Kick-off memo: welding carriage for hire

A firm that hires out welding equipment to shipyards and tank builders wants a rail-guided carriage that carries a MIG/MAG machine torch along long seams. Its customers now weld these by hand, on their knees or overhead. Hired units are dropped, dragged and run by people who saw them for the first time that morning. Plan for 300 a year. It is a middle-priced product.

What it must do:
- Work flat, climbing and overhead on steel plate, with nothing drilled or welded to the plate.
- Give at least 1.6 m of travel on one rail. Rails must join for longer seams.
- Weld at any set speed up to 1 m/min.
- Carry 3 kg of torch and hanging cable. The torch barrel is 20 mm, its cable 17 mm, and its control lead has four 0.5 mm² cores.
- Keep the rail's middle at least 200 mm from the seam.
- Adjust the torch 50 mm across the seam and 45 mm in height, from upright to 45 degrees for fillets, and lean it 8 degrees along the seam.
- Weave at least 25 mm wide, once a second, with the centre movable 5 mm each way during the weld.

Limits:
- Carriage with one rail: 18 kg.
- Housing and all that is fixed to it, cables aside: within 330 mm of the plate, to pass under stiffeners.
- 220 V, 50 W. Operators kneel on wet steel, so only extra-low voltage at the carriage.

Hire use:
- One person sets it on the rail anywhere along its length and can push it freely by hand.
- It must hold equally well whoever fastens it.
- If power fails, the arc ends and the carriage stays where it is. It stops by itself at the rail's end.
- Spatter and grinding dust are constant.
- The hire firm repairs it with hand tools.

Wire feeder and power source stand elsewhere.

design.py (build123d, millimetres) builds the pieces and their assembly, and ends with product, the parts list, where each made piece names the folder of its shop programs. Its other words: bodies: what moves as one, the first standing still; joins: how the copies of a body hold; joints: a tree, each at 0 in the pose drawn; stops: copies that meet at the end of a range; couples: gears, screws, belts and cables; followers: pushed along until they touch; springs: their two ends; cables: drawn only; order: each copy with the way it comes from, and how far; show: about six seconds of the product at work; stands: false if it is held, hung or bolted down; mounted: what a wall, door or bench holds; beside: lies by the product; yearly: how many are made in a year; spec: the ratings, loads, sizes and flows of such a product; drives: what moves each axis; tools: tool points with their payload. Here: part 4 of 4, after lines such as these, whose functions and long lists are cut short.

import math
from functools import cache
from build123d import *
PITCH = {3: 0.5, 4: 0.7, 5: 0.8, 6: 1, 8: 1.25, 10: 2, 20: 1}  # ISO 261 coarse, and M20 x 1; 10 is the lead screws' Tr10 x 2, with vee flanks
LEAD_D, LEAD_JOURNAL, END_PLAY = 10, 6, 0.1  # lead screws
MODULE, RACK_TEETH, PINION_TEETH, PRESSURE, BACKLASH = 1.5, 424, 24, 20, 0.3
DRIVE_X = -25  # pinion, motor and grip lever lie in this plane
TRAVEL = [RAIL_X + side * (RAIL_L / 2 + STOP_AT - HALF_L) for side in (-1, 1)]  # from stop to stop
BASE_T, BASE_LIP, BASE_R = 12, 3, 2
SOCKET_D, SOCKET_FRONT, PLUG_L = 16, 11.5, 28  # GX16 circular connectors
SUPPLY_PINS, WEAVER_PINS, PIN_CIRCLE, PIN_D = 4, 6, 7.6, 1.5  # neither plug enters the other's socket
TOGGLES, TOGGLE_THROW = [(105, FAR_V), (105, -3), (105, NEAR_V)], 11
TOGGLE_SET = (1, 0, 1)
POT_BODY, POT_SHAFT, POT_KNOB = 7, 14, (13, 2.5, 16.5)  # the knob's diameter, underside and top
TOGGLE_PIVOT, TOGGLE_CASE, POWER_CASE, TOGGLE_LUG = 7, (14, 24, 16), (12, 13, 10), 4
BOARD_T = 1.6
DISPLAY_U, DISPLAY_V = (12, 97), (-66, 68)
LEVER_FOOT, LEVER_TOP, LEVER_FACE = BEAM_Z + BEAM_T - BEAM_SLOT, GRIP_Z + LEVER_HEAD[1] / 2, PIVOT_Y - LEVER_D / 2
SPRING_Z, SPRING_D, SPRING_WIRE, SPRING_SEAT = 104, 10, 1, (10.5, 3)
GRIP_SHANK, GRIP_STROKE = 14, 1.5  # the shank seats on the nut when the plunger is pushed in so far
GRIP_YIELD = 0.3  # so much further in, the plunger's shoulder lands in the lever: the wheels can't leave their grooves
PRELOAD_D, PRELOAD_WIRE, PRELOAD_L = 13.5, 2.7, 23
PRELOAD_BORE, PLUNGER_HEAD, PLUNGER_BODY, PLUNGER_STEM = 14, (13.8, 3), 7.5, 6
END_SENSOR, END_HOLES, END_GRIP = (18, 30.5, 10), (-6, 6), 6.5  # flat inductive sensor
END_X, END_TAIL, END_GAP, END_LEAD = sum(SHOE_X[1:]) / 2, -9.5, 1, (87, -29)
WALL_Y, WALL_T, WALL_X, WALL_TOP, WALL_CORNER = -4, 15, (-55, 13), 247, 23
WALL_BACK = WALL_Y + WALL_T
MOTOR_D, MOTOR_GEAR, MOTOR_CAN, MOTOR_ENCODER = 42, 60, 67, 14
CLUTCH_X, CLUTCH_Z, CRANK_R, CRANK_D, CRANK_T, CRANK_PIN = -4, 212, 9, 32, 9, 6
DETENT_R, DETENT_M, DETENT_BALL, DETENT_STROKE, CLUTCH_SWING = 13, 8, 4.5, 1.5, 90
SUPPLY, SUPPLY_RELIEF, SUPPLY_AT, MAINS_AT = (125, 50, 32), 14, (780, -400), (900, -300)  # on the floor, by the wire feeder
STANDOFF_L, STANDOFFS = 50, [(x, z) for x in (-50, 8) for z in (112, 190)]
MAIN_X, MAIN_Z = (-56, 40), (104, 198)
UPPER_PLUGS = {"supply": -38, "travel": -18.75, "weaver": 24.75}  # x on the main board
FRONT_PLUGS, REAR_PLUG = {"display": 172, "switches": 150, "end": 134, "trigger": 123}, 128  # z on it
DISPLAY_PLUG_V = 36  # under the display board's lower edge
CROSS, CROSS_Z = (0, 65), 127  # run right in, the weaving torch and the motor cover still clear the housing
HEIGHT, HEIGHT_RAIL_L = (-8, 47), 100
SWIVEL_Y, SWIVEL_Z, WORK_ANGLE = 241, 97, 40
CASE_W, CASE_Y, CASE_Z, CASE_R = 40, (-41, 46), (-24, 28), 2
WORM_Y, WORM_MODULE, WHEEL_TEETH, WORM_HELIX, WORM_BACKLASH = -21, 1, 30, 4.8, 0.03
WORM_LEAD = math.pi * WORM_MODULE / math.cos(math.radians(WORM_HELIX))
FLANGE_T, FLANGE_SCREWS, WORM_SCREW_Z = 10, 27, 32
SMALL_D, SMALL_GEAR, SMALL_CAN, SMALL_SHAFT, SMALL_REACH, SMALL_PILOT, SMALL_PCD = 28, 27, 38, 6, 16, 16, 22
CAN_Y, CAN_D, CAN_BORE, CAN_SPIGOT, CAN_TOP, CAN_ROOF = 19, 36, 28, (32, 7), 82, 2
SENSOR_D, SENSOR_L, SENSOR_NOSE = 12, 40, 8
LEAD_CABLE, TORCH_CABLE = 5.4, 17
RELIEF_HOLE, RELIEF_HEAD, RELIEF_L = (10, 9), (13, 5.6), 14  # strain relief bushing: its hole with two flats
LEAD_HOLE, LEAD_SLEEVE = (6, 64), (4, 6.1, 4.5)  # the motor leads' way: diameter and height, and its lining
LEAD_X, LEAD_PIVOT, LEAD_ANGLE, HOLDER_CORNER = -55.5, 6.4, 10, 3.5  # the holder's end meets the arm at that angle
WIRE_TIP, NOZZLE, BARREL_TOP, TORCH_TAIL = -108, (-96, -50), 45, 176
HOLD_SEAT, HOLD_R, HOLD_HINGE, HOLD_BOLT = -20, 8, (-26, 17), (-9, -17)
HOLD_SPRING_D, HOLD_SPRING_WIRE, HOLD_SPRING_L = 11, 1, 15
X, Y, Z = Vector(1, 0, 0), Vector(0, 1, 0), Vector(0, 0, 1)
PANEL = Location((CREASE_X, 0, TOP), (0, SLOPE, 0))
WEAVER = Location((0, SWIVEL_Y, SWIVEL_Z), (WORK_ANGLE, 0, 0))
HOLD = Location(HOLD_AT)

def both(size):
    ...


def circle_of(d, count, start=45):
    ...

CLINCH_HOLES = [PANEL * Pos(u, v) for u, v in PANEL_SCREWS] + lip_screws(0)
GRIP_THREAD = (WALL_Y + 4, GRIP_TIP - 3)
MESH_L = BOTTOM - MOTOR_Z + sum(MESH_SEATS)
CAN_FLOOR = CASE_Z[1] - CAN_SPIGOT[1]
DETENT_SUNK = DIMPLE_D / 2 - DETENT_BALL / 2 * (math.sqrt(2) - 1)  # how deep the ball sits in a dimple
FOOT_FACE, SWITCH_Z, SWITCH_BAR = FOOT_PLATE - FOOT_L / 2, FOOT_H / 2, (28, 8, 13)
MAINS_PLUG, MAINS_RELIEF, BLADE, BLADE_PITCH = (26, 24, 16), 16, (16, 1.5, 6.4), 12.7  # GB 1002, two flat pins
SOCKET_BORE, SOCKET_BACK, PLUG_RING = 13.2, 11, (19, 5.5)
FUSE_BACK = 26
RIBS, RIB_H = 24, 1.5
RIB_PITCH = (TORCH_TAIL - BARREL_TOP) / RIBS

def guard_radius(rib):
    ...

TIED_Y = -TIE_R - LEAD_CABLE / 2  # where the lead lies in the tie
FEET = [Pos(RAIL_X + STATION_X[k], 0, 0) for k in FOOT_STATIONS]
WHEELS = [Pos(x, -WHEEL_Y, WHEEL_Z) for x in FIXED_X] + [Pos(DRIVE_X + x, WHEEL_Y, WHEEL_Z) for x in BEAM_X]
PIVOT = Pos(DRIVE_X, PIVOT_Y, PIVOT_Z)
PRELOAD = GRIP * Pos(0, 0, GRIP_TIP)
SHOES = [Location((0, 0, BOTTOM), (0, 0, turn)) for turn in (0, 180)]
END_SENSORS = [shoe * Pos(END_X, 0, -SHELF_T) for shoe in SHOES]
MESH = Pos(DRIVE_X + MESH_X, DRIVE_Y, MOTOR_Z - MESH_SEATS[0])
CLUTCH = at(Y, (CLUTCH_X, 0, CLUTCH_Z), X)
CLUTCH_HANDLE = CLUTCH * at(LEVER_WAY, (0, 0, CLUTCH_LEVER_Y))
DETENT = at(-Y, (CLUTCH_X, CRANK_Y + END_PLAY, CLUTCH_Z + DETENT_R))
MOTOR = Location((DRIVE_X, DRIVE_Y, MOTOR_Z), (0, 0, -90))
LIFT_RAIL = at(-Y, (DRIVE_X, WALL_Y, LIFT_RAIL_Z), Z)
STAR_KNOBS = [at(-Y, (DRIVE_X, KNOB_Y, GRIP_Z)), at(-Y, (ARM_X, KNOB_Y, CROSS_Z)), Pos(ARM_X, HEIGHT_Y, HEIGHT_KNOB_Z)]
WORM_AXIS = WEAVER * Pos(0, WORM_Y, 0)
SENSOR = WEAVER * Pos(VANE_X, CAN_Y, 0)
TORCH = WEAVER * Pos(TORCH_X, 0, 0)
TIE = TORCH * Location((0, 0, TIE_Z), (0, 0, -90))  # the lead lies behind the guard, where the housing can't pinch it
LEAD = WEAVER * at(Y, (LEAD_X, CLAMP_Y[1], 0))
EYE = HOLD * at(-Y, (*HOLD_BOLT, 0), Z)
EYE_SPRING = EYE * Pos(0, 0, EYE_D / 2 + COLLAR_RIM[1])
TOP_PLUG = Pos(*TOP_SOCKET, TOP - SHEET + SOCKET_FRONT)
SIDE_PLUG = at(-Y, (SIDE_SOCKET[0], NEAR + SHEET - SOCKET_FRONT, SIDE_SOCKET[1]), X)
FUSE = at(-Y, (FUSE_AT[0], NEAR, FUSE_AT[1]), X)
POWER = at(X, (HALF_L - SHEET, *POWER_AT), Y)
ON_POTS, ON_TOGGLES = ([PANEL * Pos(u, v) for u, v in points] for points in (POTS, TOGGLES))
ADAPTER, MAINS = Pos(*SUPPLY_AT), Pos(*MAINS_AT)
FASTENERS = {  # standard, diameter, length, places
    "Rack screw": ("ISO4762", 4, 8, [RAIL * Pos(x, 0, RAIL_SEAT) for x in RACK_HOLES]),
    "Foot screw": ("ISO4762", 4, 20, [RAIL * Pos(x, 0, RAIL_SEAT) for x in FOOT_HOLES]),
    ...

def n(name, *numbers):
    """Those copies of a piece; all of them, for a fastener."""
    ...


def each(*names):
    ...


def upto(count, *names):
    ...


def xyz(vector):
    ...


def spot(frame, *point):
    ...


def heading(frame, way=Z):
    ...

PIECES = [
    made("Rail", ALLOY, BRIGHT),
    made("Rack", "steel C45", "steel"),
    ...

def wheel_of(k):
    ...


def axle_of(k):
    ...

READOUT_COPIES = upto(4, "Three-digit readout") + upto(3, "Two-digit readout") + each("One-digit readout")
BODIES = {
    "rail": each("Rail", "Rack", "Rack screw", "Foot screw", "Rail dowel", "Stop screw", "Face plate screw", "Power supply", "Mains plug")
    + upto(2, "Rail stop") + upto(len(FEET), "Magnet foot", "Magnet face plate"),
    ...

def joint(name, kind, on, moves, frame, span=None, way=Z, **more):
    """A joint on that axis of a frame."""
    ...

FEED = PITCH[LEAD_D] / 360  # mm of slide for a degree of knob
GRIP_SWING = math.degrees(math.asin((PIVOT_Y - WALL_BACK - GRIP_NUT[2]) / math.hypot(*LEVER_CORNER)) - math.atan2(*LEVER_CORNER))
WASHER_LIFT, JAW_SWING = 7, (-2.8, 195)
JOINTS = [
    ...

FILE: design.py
    joint("lead angle", "hinge", "weave arm", "torch", LEAD, (-LEAD_ANGLE, LEAD_ANGLE), holds_by=["Torch holder-1", "Weave arm-1"]),
    joint("cross knob", "hinge", "carriage", "cross knob", STAR_KNOBS[1], [end / FEED for end in CROSS]),
    joint("height knob", "hinge", "cross slide", "height knob", STAR_KNOBS[2], [end / FEED for end in HEIGHT], -Z),
    joint("grip knob", "screw", "carriage", "grip knob", STAR_KNOBS[0], (0, (GRIP_THREAD[1] - WALL_Y) / FEED), pitch=PITCH[LEAD_D], comes_out=True),
    joint("rocker", "hinge", "carriage", "rocker", PIVOT, (0, GRIP_SWING), X),
    joint("grip plunger", "slide", "rocker", "grip plunger", PRELOAD, (-GRIP_YIELD, GRIP_STROKE), -Z),
    *[joint(f"wheel {k}", "hinge", "carriage" if k < 3 else "rocker", f"wheel {k}", place) for k, place in enumerate(WHEELS, 1)],
    joint("clutch", "hinge", "carriage", "clutch", CLUTCH, (0, CLUTCH_SWING), holds_by=["Plunger ball-1", "Clutch crank-1"]),
    joint("detent", "slide", "carriage", "detent", DETENT, (END_PLAY + DETENT_SUNK - DETENT_STROKE, END_PLAY + DETENT_SUNK), -Z),
    joint("motor lift", "slide", "carriage", "motor lift", LIFT_RAIL, (0, CRANK_R), X),
    joint("pinion", "hinge", "motor lift", "pinion", MOTOR),
    joint("worm", "hinge", "weaver", "worm", WORM_AXIS),
    joint("sensor plunger", "slide", "weaver", "sensor plunger", SENSOR, both(10)),
    joint("clamp jaw", "hinge", "carriage", "clamp jaw", HOLD * Pos(*HOLD_HINGE), JAW_SWING, -Z, holds_by="hand"),
    joint("swing bolt", "hinge", "carriage", "swing bolt", EYE, (0, 90), -X, holds_by=["Clamp washer-1", "Clamp jaw-1"]),
    joint("clamp washer", "slide", "swing bolt", "clamp washer", EYE, (0, WASHER_LIFT)),
    joint("power lever", "hinge", "carriage", "power lever", POWER * Pos(0, 0, TOGGLE_PIVOT), (0, 2 * TOGGLE_THROW), X, holds_by=["Power lever-1", "Power switch-1"]),
    *[joint(f"toggle {k}", "hinge", "carriage", f"toggle {k}", place * Pos(0, 0, TOGGLE_PIVOT), [TOGGLE_THROW * (way + end) for end in (-1, 1)], X,
            holds_by=[f"Toggle lever-{k}", f"Toggle switch-{k}"]) for k, (place, way) in enumerate(zip(ON_TOGGLES, TOGGLE_SET), 1)],
    *[joint(f"dial {k}", "hinge", "carriage", f"dial {k}", place, both(300)) for k, place in enumerate(ON_POTS, 1)],
    *[joint(f"magnet switch {k}", "hinge", "rail", f"magnet switch {k}", foot * Pos(0, 0, SWITCH_Z), (0, 90), Y) for k, foot in enumerate(FEET, 1)],
]
JOINS = [
    ["Hood-1", "Side wall-1", "weld"], ["Grip nut-1", "Bulkhead-1", "press"], ["Pivot pin-1", "Pivot fork-1", "press"], ["Crank pin-1", "Clutch crank-1", "press"],
    ["Crank spring pin-1", "Clutch crank-1", "press"], ["Arm spring pin-1", "Weave arm-1", "press"], ["Vane pin-1", "Worm wheel-1", "press"],
    ["Swivel stop pin-1", "Weaver lid-1", "press"], ["Jaw pin-1", "Clamp base-1", "press"], ["Eye pin-1", "Clamp base-1", "press"],
    ["Strain relief-1", "Sensor can-1", "snap"], ["Lead sleeve-1", "Sensor can-1", "press"], ["Lead sleeve-2", "Motor cover-1", "press"],
    ["Cover cap-1", "Motor cover-1", "press"], ["Weave arm-1", "Weave shaft-1", "clamp"], ["Torch holder-1", "Torch sleeve-1", "clamp"], ["Torch sleeve-1", "Torch-1", "clamp"],
    ["Cable tie-1", "Torch guard-1", "tie"],
    ["Way pin-1", "Base plate-1", "press"], ["Plunger clip-1", "Grip plunger-1", "snap"],
    *[[pin, "Rail-1", "press"] for pin in n("Rail dowel")],
    *[[nut, "Hood-1", "press"] for nut in upto(8, "Clinch nut")],
    *[[pin, "Base plate-1", "press"] for pin in n("Bulkhead dowel")],
    *[[bush, "Bulkhead-1", "press"] for bush in upto(2, "Clutch bush")],
    *[[bush, seat, "press"] for bush, seat in zip(upto(4, "Slide bush"), upto(2, "Screw stand", "End plate"))],
    *[[ring, f"Guide wheel-{k}", "press"] for k in range(1, 5) for ring in wheel_of(k)[1:]],
    ["Weaver bearing outer ring-2", "Weaver case-1", "press"],
    *[[ring, seat, "press"] for ring, seat in zip(each("Worm bearing inner ring") + upto(3, "Weaver bearing inner ring"), 2 * ["Worm-1"] + 2 * ["Weave shaft-1"])],
    *[[part, "Display board-1", "solder"] for part in READOUT_COPIES + upto(8, "Potentiometer")],
    *[[f"Control knob-{k}", f"Potentiometer shaft-{k}", "press"] for k in range(1, 9)],
]


def put(copies, way=None, travel=60, **more):
    """A step of the assembly: those copies come from that side."""
    copies = [copies] if isinstance(copies, str) else copies
    return {"put": [c if c[0] == "@" or c[-1].isdigit() else f"{c}-1" for c in copies], **({"from": xyz(way), "travel": travel} if way else {}), **more}


def drive_in(name, *numbers, travel=60):
    """Steps that put in those fasteners, each along its own axis."""
    standard, _, _, places = FASTENERS[name]
    ways = {}
    for k in numbers or range(1, len(places) + 1):
        ways.setdefault(tuple(heading(places[k - 1], -Z if name in DRIVEN_FROM_BELOW else Z)), []).append(f"{name}-{k}")
    return [put(copies, way, travel) for way, copies in ways.items()]


def group(name, *steps):
    return {"group": name, "steps": list(steps)}


def bearing(use, k):
    return [f"{use} bearing inner ring-{k}", f"{use} bearing outer ring-{k}"]


DRIVEN_FROM_BELOW = ("Pivot pin", "Vane pin", "Jaw pin", "Eye pin")
NORMAL, ALONG, ACROSS = heading(PANEL), heading(WEAVER), heading(WEAVER, Y)
BACK = lambda way: [-v for v in way]
ORDER = [
    *[group(f"wheel {k}", put(f"Guide wheel-{k}"), put(bearing("Wheel", 2 * k - 1), -Z), put(f"Wheel spacer-{k}", Z), put(bearing("Wheel", 2 * k), Z),
            put(axle_of(k)[0], -Z), put(axle_of(k)[1], Z)) for k in range(1, 5)],
    group("beam", put("Wheel beam"), *[put(f"@wheel {k}", -Z) for k in (3, 4)], put(n("Axle washer", 3, 4), Z), put(n("Axle nut", 3, 4), Z)),
    group("crank", put("Clutch crank"), *drive_in("Crank pin")),
    group("grip lever", put("Grip lever"), put("Preload spring", -Y), put("Grip plunger", -Y), put("Plunger clip", -X)),
    *[group(f"shoe {k}", put(f"Rail shoe-{k}"), put(f"End sensor-{k}", -Z), *drive_in("End sensor screw", 2 * k - 1, 2 * k)) for k in (1, 2)],
    group("bulkhead", put("Bulkhead"), put("Grip nut", Y), put("Clutch bush-1", -Y), put("Clutch bush-2", Y), put("Pivot fork", Y), *drive_in("Fork screw"),
          put("Grip spring", Y), put("@grip lever", Y), *drive_in("Pivot pin", travel=80), put("Clutch shaft", Y, 140), put("@crank", -Y), put("Crank spring pin", X),
          put(["Ball plunger", "Plunger ball"], Y, 110), put("Lift rail", -Y), *drive_in("Lift rail screw"), put("Lift block-2", -Z, 130), put("Lift block-1", -Z, 90), put("Motor slide", -Y),
          *drive_in("Motor slide screw"), put("Grip screw", -Y, 130), put(upto(4, "Standoff"), Y, 110)),
    group("travel drive", put("Motor plate"), put(["Travel motor", "Travel motor shaft"], Z), *drive_in("Travel motor screw"), put("Mesh spring", Z)),
    group("cross arm", put("Cross arm"), put("Cross rail", -Z), *drive_in("Cross rail screw"), put("Cross block-2", Y, 150), put("Cross block-1", -Y, 130)),
    *[group(f"stand {k}", put(f"Screw stand-{k}"), put(f"Slide bush-{k}", way)) for k, way in ((1, Y), (2, -Y))],
    group("cross screw", put("Cross screw"), put("Cross nut", Y, 110), put("@stand 1", -Y), put("@stand 2", Y)),
    group("panel", put("Display board"), put(READOUT_COPIES, NORMAL), *[put([f"Potentiometer-{k}", f"Potentiometer shaft-{k}"], NORMAL) for k in range(1, 9)],
          put("Panel", NORMAL), put(upto(8, "Potentiometer nut"), NORMAL), put(upto(8, "Control knob"), NORMAL),
          *[put([f"Toggle switch-{k}", f"Toggle lever-{k}"], BACK(NORMAL)) for k in range(1, 4)], put(upto(3, "Toggle boot"), NORMAL)),
    group("swing bolt", put("Eye bolt"), put("Clamp washer", -Y), put("Clamp spring", -Y), put("Clamp knob", -Y)),
    group("cable clamp", put("Clamp base"), put("Clamp jaw", -X), *drive_in("Jaw pin"), put("@swing bolt", -Y), *drive_in("Eye pin")),
    group("housing", put("Hood"), *[put(f"Clinch nut-{k}", heading(hole, -Z), 20) for k, hole in enumerate(CLINCH_HOLES, 1)], put("Side wall", -Y),
          put("Name plate", Z), put(upto(4, "Rivet"), Z), put("Handle", Z), *drive_in("Handle screw"),
          put(upto(2, "Handle washer"), -Z, 190), put(upto(2, "Handle nut"), -Z, 190), put("Weaver socket", Z), *drive_in("Socket screw"),
          put("Supply socket", Y, 190), put("Socket nut", -Y), put(["Fuse holder", "Fuse cap"], -Y), put("Fuse holder nut", Y, 190), put("@cable clamp", -X), *drive_in("Clamp base screw", travel=30)),
    *[group(f"end plate {k}", put(f"End plate-{k}"), put(f"Slide bush-{k + 2}", way)) for k, way in ((1, Z), (2, -Z))],
    group("height screw", put("Height screw"), put("Height nut", -Z)),
    group("height slide", put("Slide body"), put("Height rail", Y), *drive_in("Height rail screw"), put("Height block", -Z), put("@height screw", Y), put("Swivel bracket", Y),
          *drive_in("Height nut screw"), put("@end plate 1", -Z), put("@end plate 2", Z), *drive_in("End plate screw"), put("Lock nut-3", Z), put("Star knob-3", Z)),
    group("worm", put("Worm"), put(bearing("Weaver", 1), ALONG)),
    group("weave motor", put("Motor flange"), put(["Weave motor", "Weave motor shaft"], ALONG), *drive_in("Weave motor screw")),
    group("weave shaft", put("Weave shaft"), put("Worm wheel", X), *drive_in("Vane pin"), put("Hub spacer", X), put(bearing("Weaver", 3), X)),
    group("lid", put("Weaver lid"), *drive_in("Swivel stop pin")),
    group("can", put("Sensor can"), put("Strain relief", ALONG), put("Lead sleeve-1", BACK(ACROSS))),
    group("motor cover", put("Motor cover"), put("Lead sleeve-2", ACROSS)),
    group("holder", put("Torch holder"), put("Torch sleeve", ALONG), put("Knob spacer", ACROSS), put("Torch knob", ACROSS)),
    group("weaver", put("Weaver case"), put(bearing("Weaver", 2), X), put("@weave shaft", X, 70), put("@lid", X), *drive_in("Lid screw"),
          put("@worm", ALONG, lead=round(WORM_LEAD, 4), at=xyz(WORM_AXIS.position)), put(bearing("Worm", 1), BACK(ALONG)),
          put("@weave motor", ALONG), *drive_in("Flange screw", travel=90), put("Worm adjuster", BACK(ALONG)), *drive_in("Worm set screw"),
          put(["Weave sensor", "Sensor plunger"], ALONG, 110), put("@can", ALONG, 90), *drive_in("Can set screw"), put("@motor cover", ALONG, 90), *drive_in("Motor cover screw"),
          put("Cover cap", ALONG), put("Grease nipple", ACROSS), put("Weave arm", -X), put("Arm spring pin", ALONG, 140), *drive_in("Weave arm screw", travel=140),
          put("@holder", BACK(ACROSS)), put("Lead washer", ACROSS), put("Spring washer", ACROSS), *drive_in("Lead angle screw")),
    group("carriage", put("Base plate"), *drive_in("Bulkhead dowel"), *drive_in("Way pin"), *[put(f"@wheel {k}", -Z) for k in (1, 2)], put(n("Axle washer", 1, 2), Z), put(n("Axle nut", 1, 2), Z),
          put("@bulkhead", Z), *drive_in("Bulkhead screw"), put("@travel drive", -Z, 170), *drive_in("Motor plate screw"),
          put("@cross arm", Z, 170), *drive_in("Cross block screw"), put("@cross screw", Z, 170), *drive_in("Stand screw"),
          *drive_in("Cross nut screw", travel=150), put("@shoe 1", X), put("@shoe 2", -X), *drive_in("Shoe screw"), put("@beam", -Z), *drive_in("Beam screw"),
          put("Main board", Y, 120), *drive_in("Board screw", travel=120),
          put("@housing", -Y, 200), *drive_in("Hood screw"), put(["Power switch", "Power lever"], path=[[-20, 0, 0], [-20, 130, 0]]), put("Power switch nut", X),
          put("@panel", NORMAL), *drive_in("Panel screw"), put(n("Lock nut", 1, 2), -Y), put(n("Star knob", 1, 2), -Y),
          put("Arm bracket", Z, 190), *drive_in("Bracket screw", travel=190), put("@height slide", Y), *drive_in("Slide body screw", travel=90),
          put("Side cover", path=[[0, 28, 0], [0, 28, 220]]), *drive_in("Cover screw"),
          put("Clutch lever", heading(CLUTCH_HANDLE), 100), put("Ball knob", heading(CLUTCH_HANDLE), 100), put("@weaver", -X, 150), put("Swivel washer", X), *drive_in("Swivel screw", travel=80)),
    *[put([f"Magnet foot-{k}", f"Magnet face plate-{k}", f"Magnet switch-{k}"], Z) for k in range(1, len(FEET) + 1)],
    *drive_in("Face plate screw"),  # each magnet base comes with these screws in place
    put("Rack", Z), put("Rail", Z), *drive_in("Rack screw"), *drive_in("Foot screw"), *drive_in("Rail dowel"),
    put("@carriage", X, 600), put("Pinion", path=[[0, 0, -22], [0, -120, -22]]), *drive_in("Pinion set screw", travel=100),
    put("Rail stop-1", X), put("Rail stop-2", -X), *drive_in("Stop screw", travel=20),
    put(["Torch", "Torch nozzle", "Torch guard"], path=[heading(WEAVER, Z * 100), heading(WEAVER, Z * 125 + Y * 3)]), put("Weaver plug", Z), put("Supply plug", -Y), put("Cable tie", in_place="tied"),
    put("Power supply", Z), put("Mains plug", Z),
]


def cable(d, finish, leave, arrive, *points):
    """Through those points, which lie on the carriage unless their body is named."""
    bodies = [p[0] if isinstance(p[0], str) else "carriage" for p in points]
    spots = [Vector(*(p[1] if isinstance(p[0], str) else p)) for p in points]
    ways = [Vector(*leave), *((b - a).normalized() + (c - b).normalized() for a, b, c in zip(spots, spots[1:], spots[2:])), Vector(*arrive)]
    return {"d": d, "finish": finish, "through": [[body, xyz(p), xyz(way.normalized())] for body, p, way in zip(bodies, spots, ways)]}


def on(body, frame, *point):
    return body, spot(frame, *point)


SHEATH_END, MOTOR_TAIL = CAN_TOP + RELIEF_HEAD[1] - RELIEF_L, CASE_Z[1] + FLANGE_T + SMALL_GEAR + SMALL_CAN
PLUG_Y, PLUGGED = WALL_BACK + STANDOFF_L + BOARD_T + 3, 3
UPPER = {name: (x, PLUG_Y, MAIN_Z[1] - PLUGGED * (2 if name == "supply" else 1)) for name, x in UPPER_PLUGS.items()}
FRONT = {name: (MAIN_X[1] - PLUGGED, PLUG_Y, z) for name, z in FRONT_PLUGS.items()}
REAR = (MAIN_X[0] + PLUGGED, PLUG_Y, REAR_PLUG)
CUPS = [spot(SIDE_PLUG, x, y, -SOCKET_FRONT - SOCKET_BACK) for x, y in circle_of(PIN_CIRCLE, SUPPLY_PINS)]  # trigger, trigger, +24 V, 0 V
POLES = {(side, end): spot(POWER, 2 * side, end * POWER_CASE[1] / 3, -POWER_CASE[2] - TOGGLE_LUG) for side in (-1, 1) for end in (0, 1)}
LUGS = [spot(place, 0, 0, -TOGGLE_CASE[2] - TOGGLE_LUG) for place in ON_TOGGLES]
END_LEADS = [[spot(sensor, 0, END_TAIL, -END_SENSOR[2] / 2), spot(shoe, 85, -23, -12), *[spot(shoe, *END_LEAD, z) for z in (-2.5, BASE_T / 2, BASE_T + 4)]]
             for sensor, shoe in zip(END_SENSORS, SHOES)]
HOSE_END, OUTLET, INLET = (620, -228, 9), *[on("rail", ADAPTER, x, 0, SUPPLY[2] / 2) for x in both(SUPPLY[0] + 2 * SUPPLY_RELIEF)]
RUBBER, CORE = "black rubber", 1.6

# Electrics
#   220 V, 0.3 A: mains plug and power supply only. They are double-insulated and lie by the wire feeder; no mains reaches the hose or the carriage.
#   24 V, 2.5 A: two cores of the torch's control lead, supply plug, fuse T2A, two-pole power switch, plug J1 of the main board.
#     It feeds the 5 V converter, the end sensors and, through relay K2, both bridges and the trigger relay.
#   5 V, 0.5 A: converter on the main board, for the controller, the display board, the encoder and the weave sensor.
#   Travel motor, 0.9 A, held to 1.3 A: bridge U3; with its Hall encoder on the six-core lead.
#   Weave motor, 0.6 A, held to 0.9 A: bridge U4; with the weave sensor (filtered analogue input) on the screened five-core lead through the weaver plug.
#   The controller holds both motors together to 1.6 A, so that the mains side stays below 50 W.
#   Run/stop toggle: closes K2 and tells the controller, which starts only when it sees the toggle thrown. On stop the controller ends the arc and centres
#     the torch, and K2 drops out by itself after 2 s. Direction and weld toggles: controller inputs. All three are on the switch harness.
#   End sensors: inputs J8 and J9. When the leading one loses the rail, or its lead breaks, travel and arc stop.
#   Readouts and potentiometers: drivers and converter on the display board, by the eight-core serial lead.
#   Main board's plugs, JST XH: trigger 2 ways, end sensors 3, weaver 5, toggles 6, travel motor 7, display 8. The supply's is a JST VH.
#   Torch trigger: normally open contact of relay K1, by the control lead's other two cores. There is no brake and no fan.
CABLES = [
    cable(TORCH_CABLE, "#38343a rubber", ALONG, X, on("torch", TORCH, 0, 0, TORCH_TAIL), (-87, 84, 281), (-101, 13, 298), (-97, -61, 292), (-84, -121, 264), (-72, -167, 207),
          (-50, -198, 142), (-7, -207, 72), (78, -211, 22), (176, -207, 9), (276, -200, 9), (387, -204, 9), (495, -219, 9), HOSE_END),
    cable(LEAD_CABLE, RUBBER, -Y, heading(TIE, Vector(0, 0.5, -1)), spot(SIDE_PLUG, 0, 0, PLUG_L - 7), (11, -160, 161), (24, -195, 136), (52, -208, 113), (93, -193, 114), (113, -157, 126),
          (102, -122, 143), (69, -110, 165), (33, -113, 187), (-1, -129, 201), (-38, -168, 208), (-81, -186, 216), (-124, -168, 228), (-148, -127, 248), (-156, -90, 268),
          (-155, -52, 285), (-149, -7, 289), (-138, 44, 285), (-116, 88, 270), on("torch", TIE, 0, TIED_Y - 3, 14), on("torch", TIE, 0, TIED_Y, -2),
          on("torch", TIE, 0, -guard_radius(RIBS - 4), -3.5 * RIB_PITCH)),  # the control lead goes on inside the torch cable's sheath
    cable(4, RUBBER, X, X, HOSE_END, ("rail", (665, -250, 2)), ("rail", (660, -310, 2)), ("rail", (620, -355, 2)), ("rail", (645, -398, 8)), OUTLET),  # its supply cores
    cable(6.2, RUBBER, X, X, INLET, *[("rail", (x, y, 3.1)) for x, y in ((897, -397), (910, -375), (897, -353), (870, -349), (843, -349), (818, -343), (807, -324), (820, -304))],
          on("rail", MAINS, -MAINS_PLUG[0] - MAINS_RELIEF, 0, MAINS_PLUG[2] / 2)),
    cable(LEAD_CABLE, RUBBER, Z, BACK(ALONG), spot(TOP_PLUG, 0, 0, PLUG_L - 7), (-11, 64, 309), (7, 78, 334), (43, 85, 343), (77, 81, 336), (130, 65, 295), (151, 61, 265),
          (169, 63, 221), (172, 76, 170), (140, 106, 150), (100, 134, 160), (62, 152, 188), on("weaver", WEAVER, 22, CAN_Y, CAN_TOP + 44), on("weaver", WEAVER, 0, CAN_Y, CAN_TOP + 16),
          on("weaver", WEAVER, 0, CAN_Y, SHEATH_END)),
    *[cable(1, f"{colour} plastic", BACK(ALONG), BACK(ALONG), on("weaver", WEAVER, 1.5, CAN_Y + y, SHEATH_END), on("weaver", SENSOR, 0, 2 * y, CAN_FLOOR + SENSOR_L))
      for colour, y in (("brown", -1.2), ("white", 0), ("blue", 1.2))],
    *[cable(1.5, f"{colour} plastic", BACK(ALONG), BACK(ALONG), on("weaver", WEAVER, side - 1, CAN_Y - 1, SHEATH_END), on("weaver", WEAVER, side, CAN_Y - 10, LEAD_HOLE[1]),
            on("weaver", WORM_AXIS, side, CASE_W / 2 - 1, LEAD_HOLE[1]), on("weaver", WORM_AXIS, 9 * side, 15, LEAD_HOLE[1] + 9), on("weaver", WORM_AXIS, 14 * side, 13, MOTOR_TAIL - 4),
            on("weaver", WORM_AXIS, 12 * side, 7, MOTOR_TAIL + 7), on("weaver", WORM_AXIS, 10 * side, 0, MOTOR_TAIL)) for colour, side in (("red", -0.8), ("black", 0.8))],
    cable(CORE, "red plastic", Y, -Y, CUPS[2], (10, -50, 155), (18, -36, 132), spot(FUSE, 0, 0, -FUSE_BACK)),

    cable(CORE, "red plastic", X, X, spot(FUSE, 5.3, 0, 8 - FUSE_BACK), (32, -48, 126), (40, -20, 147), (46, 30, 149), (62, 56, 137), POLES[-1, 0]),
    cable(CORE, "black plastic", Y, X, CUPS[3], (22, -45, 162), (40, -15, 153), (48, 32, 154), (64, 62, 140), POLES[1, 0]),
    *[cable(CORE, f"{colour} plastic", -X, -Z, POLES[side, 1], (62, 78 + side, 138), (30, 82 + side, 165), (-15, 82 + side, 190), (-33 + 2 * side, 74 + side, 209),
            (UPPER_PLUGS["supply"] + 2 + 2 * side, *UPPER["supply"][1:])) for colour, side in (("red", -1), ("black", 1))],
    *[cable(CORE, "white plastic", Y, -X, cup, (22, -40, 170 + 2 * k), (42, 10, 162 + 2 * k), (58 + 2 * k, 48, 148), (55, 65, 126 + 2.5 * k), (*FRONT["trigger"][:2], FRONT_PLUGS["trigger"] + 2.5 * k - 1.25))
      for k, cup in enumerate(CUPS[:2])],
    cable(3, "grey plastic", -Y, -X, *END_LEADS[0], (87.5, -18, 125), (80, 15, 146), (68, 50, 143), (54, 65, 135), FRONT["end"]),
    cable(3, "grey plastic", Y, X, *END_LEADS[1], (-85, 36, 114), (-73, 60, 127), REAR),
    cable(4, "grey plastic", -X, -Z, on("motor lift", MOTOR, 0, 2 - MOTOR_D / 2, MOTOR_GEAR + MOTOR_CAN + MOTOR_ENCODER / 2), (-70, -40, 203), (-78, -5, 214), (-62, 48, 222),
          (-32, 66, 219), UPPER["travel"]),
    cable(4, "grey plastic", Z, Z, UPPER["weaver"], (18, 65, 220), (-4, 64, 229), spot(TOP_PLUG, 0, 0, -SOCKET_FRONT - SOCKET_BACK)),
    cable(4, "grey plastic", X, heading(PANEL, -X), FRONT["display"], (50, 56, 170), (49, 34, 164), (54, 14, 157), (70, 7, 156), (82, 18, 163), (79, 32, 173), spot(PANEL, DISPLAY_U[1], DISPLAY_PLUG_V, -POT_BODY - BOARD_T - 3)),
    cable(3, "grey plastic", X, NORMAL, FRONT["switches"], (54, 62, 153), LUGS[0]),
    *[cable(2, "grey plastic", BACK(NORMAL), NORMAL, a, (a[0] - 10, (a[1] + b[1]) / 2, a[2] - 10), b) for a, b in zip(LUGS, LUGS[1:])],
]

product = {
    "name": "Rail-guided welding carriage with pendulum weaver",
    "yearly": 300,
    "pieces": {name: facts for piece in PIECES for name, facts in piece.items()},
    "bodies": BODIES,
    "joins": JOINS,
    "joints": JOINTS,
    "stops": [
        {"joint": "travel", "at": TRAVEL[0], "between": ["Hood-1", "Rail stop-2"]},
        {"joint": "travel", "at": TRAVEL[1], "between": ["Base plate-1", "Rail stop-1"]},
        {"joint": "cross", "at": CROSS[0], "between": ["Cross nut-1", "Slide bush-1"]},
        {"joint": "cross", "at": CROSS[1], "between": ["Cross nut-1", "Slide bush-2"]},
        {"joint": "height", "at": HEIGHT[0], "between": ["Height nut-1", "Slide bush-3"]},
        {"joint": "height", "at": HEIGHT[1], "between": ["Height nut-1", "Slide bush-4"]},
        *[{"joint": "work angle", "at": end - WORK_ANGLE, "between": ["Swivel stop pin-1", "Swivel bracket-1"]} for end in both(180)],
        *[{"joint": "lead angle", "at": end, "between": ["Torch holder-1", "Weave arm-1"]} for end in both(2 * LEAD_ANGLE)],
        {"joint": "grip knob", "at": 0, "between": ["Grip screw-1", "Grip nut-1"]},
        {"joint": "grip plunger", "at": -GRIP_YIELD, "between": ["Grip plunger-1", "Grip lever-1"]},
        {"joint": "grip plunger", "at": GRIP_STROKE, "between": ["Plunger clip-1", "Grip lever-1"]},
        {"joint": "rocker", "at": GRIP_SWING, "between": ["Grip lever-1", "Grip nut-1"]},
        *[{"joint": "clutch", "at": end, "between": ["Crank pin-1", "Motor slide-1"]} for end in (0, CLUTCH_SWING)],
        {"joint": "motor lift", "at": CRANK_R, "between": ["Motor plate-1", "Base plate-1"]},
        {"joint": "clamp washer", "at": 0, "between": ["Clamp washer-1", "Eye bolt-1"]},
    ],
    "couples": [
        {"follows": "pinion", "drive": "travel", "ratio": math.degrees(2 / (MODULE * PINION_TEETH)), "between": ["Pinion-1", "Rack-1"]},
        {"follows": "worm", "drive": "weave", "ratio": WHEEL_TEETH, "between": ["Worm-1", "Worm wheel-1"]},
        {"follows": "cross", "drive": "cross knob", "ratio": FEED, "between": ["Cross nut-1", "Cross screw-1"]},
        {"follows": "height", "drive": "height knob", "ratio": FEED, "between": ["Height nut-1", "Height screw-1"]},
        *[{"follows": f"wheel {k}", "drive": "travel", "friction": True, "between": [f"Guide wheel-{k}", "Rail-1"]} for k in range(1, 5)],
    ],
    "followers": [
        {"joint": "grip plunger", "between": ["Grip plunger-1", "Grip screw-1"], "toward": 1},
        {"joint": "rocker", "between": ["Grip plunger-1", "Grip screw-1"], "toward": 1},
        {"joint": "motor lift", "between": ["Motor slide-1", "Crank pin-1"], "toward": -1},
        {"joint": "clamp washer", "between": ["Clamp washer-1", "Clamp jaw-1"], "toward": -1},
        {"joint": "detent", "between": ["Plunger ball-1", "Clutch crank-1"], "toward": -1},
        {"joint": "sensor plunger", "between": ["Sensor plunger-1", "Vane pin-1"], "toward": -1},
    ],
    "springs": [
        {"copy": "Grip spring-1", "from": ["carriage", [DRIVE_X, WALL_BACK - SPRING_SEAT[1], SPRING_Z]], "to": ["rocker", [DRIVE_X, LEVER_FACE + SPRING_SEAT[1], SPRING_Z]]},
        {"copy": "Preload spring-1", "from": ["grip plunger", spot(PRELOAD, 0, 0, PLUNGER_HEAD[1])], "to": ["rocker", spot(PRELOAD, 0, 0, PLUNGER_HEAD[1] + PRELOAD_L)]},
        {"copy": "Mesh spring-1", "from": ["motor lift", spot(MESH, 0, 0, 0)], "to": ["carriage", spot(MESH, 0, 0, MESH_L)]},
        {"copy": "Clamp spring-1", "from": ["clamp washer", spot(EYE_SPRING, 0, 0, 0)], "to": ["swing bolt", spot(EYE_SPRING, 0, 0, HOLD_SPRING_L)]},
    ],
    "drives": [
        {"joint": "travel", "by": ["Travel motor-1", "Travel motor shaft-1"], "rated": 330, "peak": 480, "speed": 18.8, "brake": False},
        {"joint": "weave", "by": ["Weave motor-1", "Weave motor shaft-1"], "rated": 4.5, "peak": 6.75, "speed": 40, "brake": False},
    ],
    "tools": [{"on": "Torch-1", "at": spot(TORCH, 0, 0, WIRE_TIP), "payload_kg": 3}],
    "cables": CABLES,
    "order": ORDER,
    "show": [
        {"move": {"cross knob": 15 / FEED, "height knob": 25 / FEED, "work angle": -25, "lead angle": 8}, "seconds": 1.2},
        {"move": {"cross knob": 0, "height knob": 0, "work angle": 0, "lead angle": 0}, "seconds": 1.2},
        *[{"move": {"travel": -110 * k, "weave": 8 * (-1) ** k}, "seconds": 0.45, "steady": True} for k in range(1, 9)],
        {"move": {"travel": -950, "weave": 0}, "seconds": 0.4},
    ],
    "stands": False,
    "beside": each("Power supply", "Mains plug"),
    "mounted": upto(len(FEET), "Magnet foot"),  # nothing is bolted: the magnets hold them to the workpiece
    "spec": {"grams": 18000, "volts": 220, "watts": 50},
}
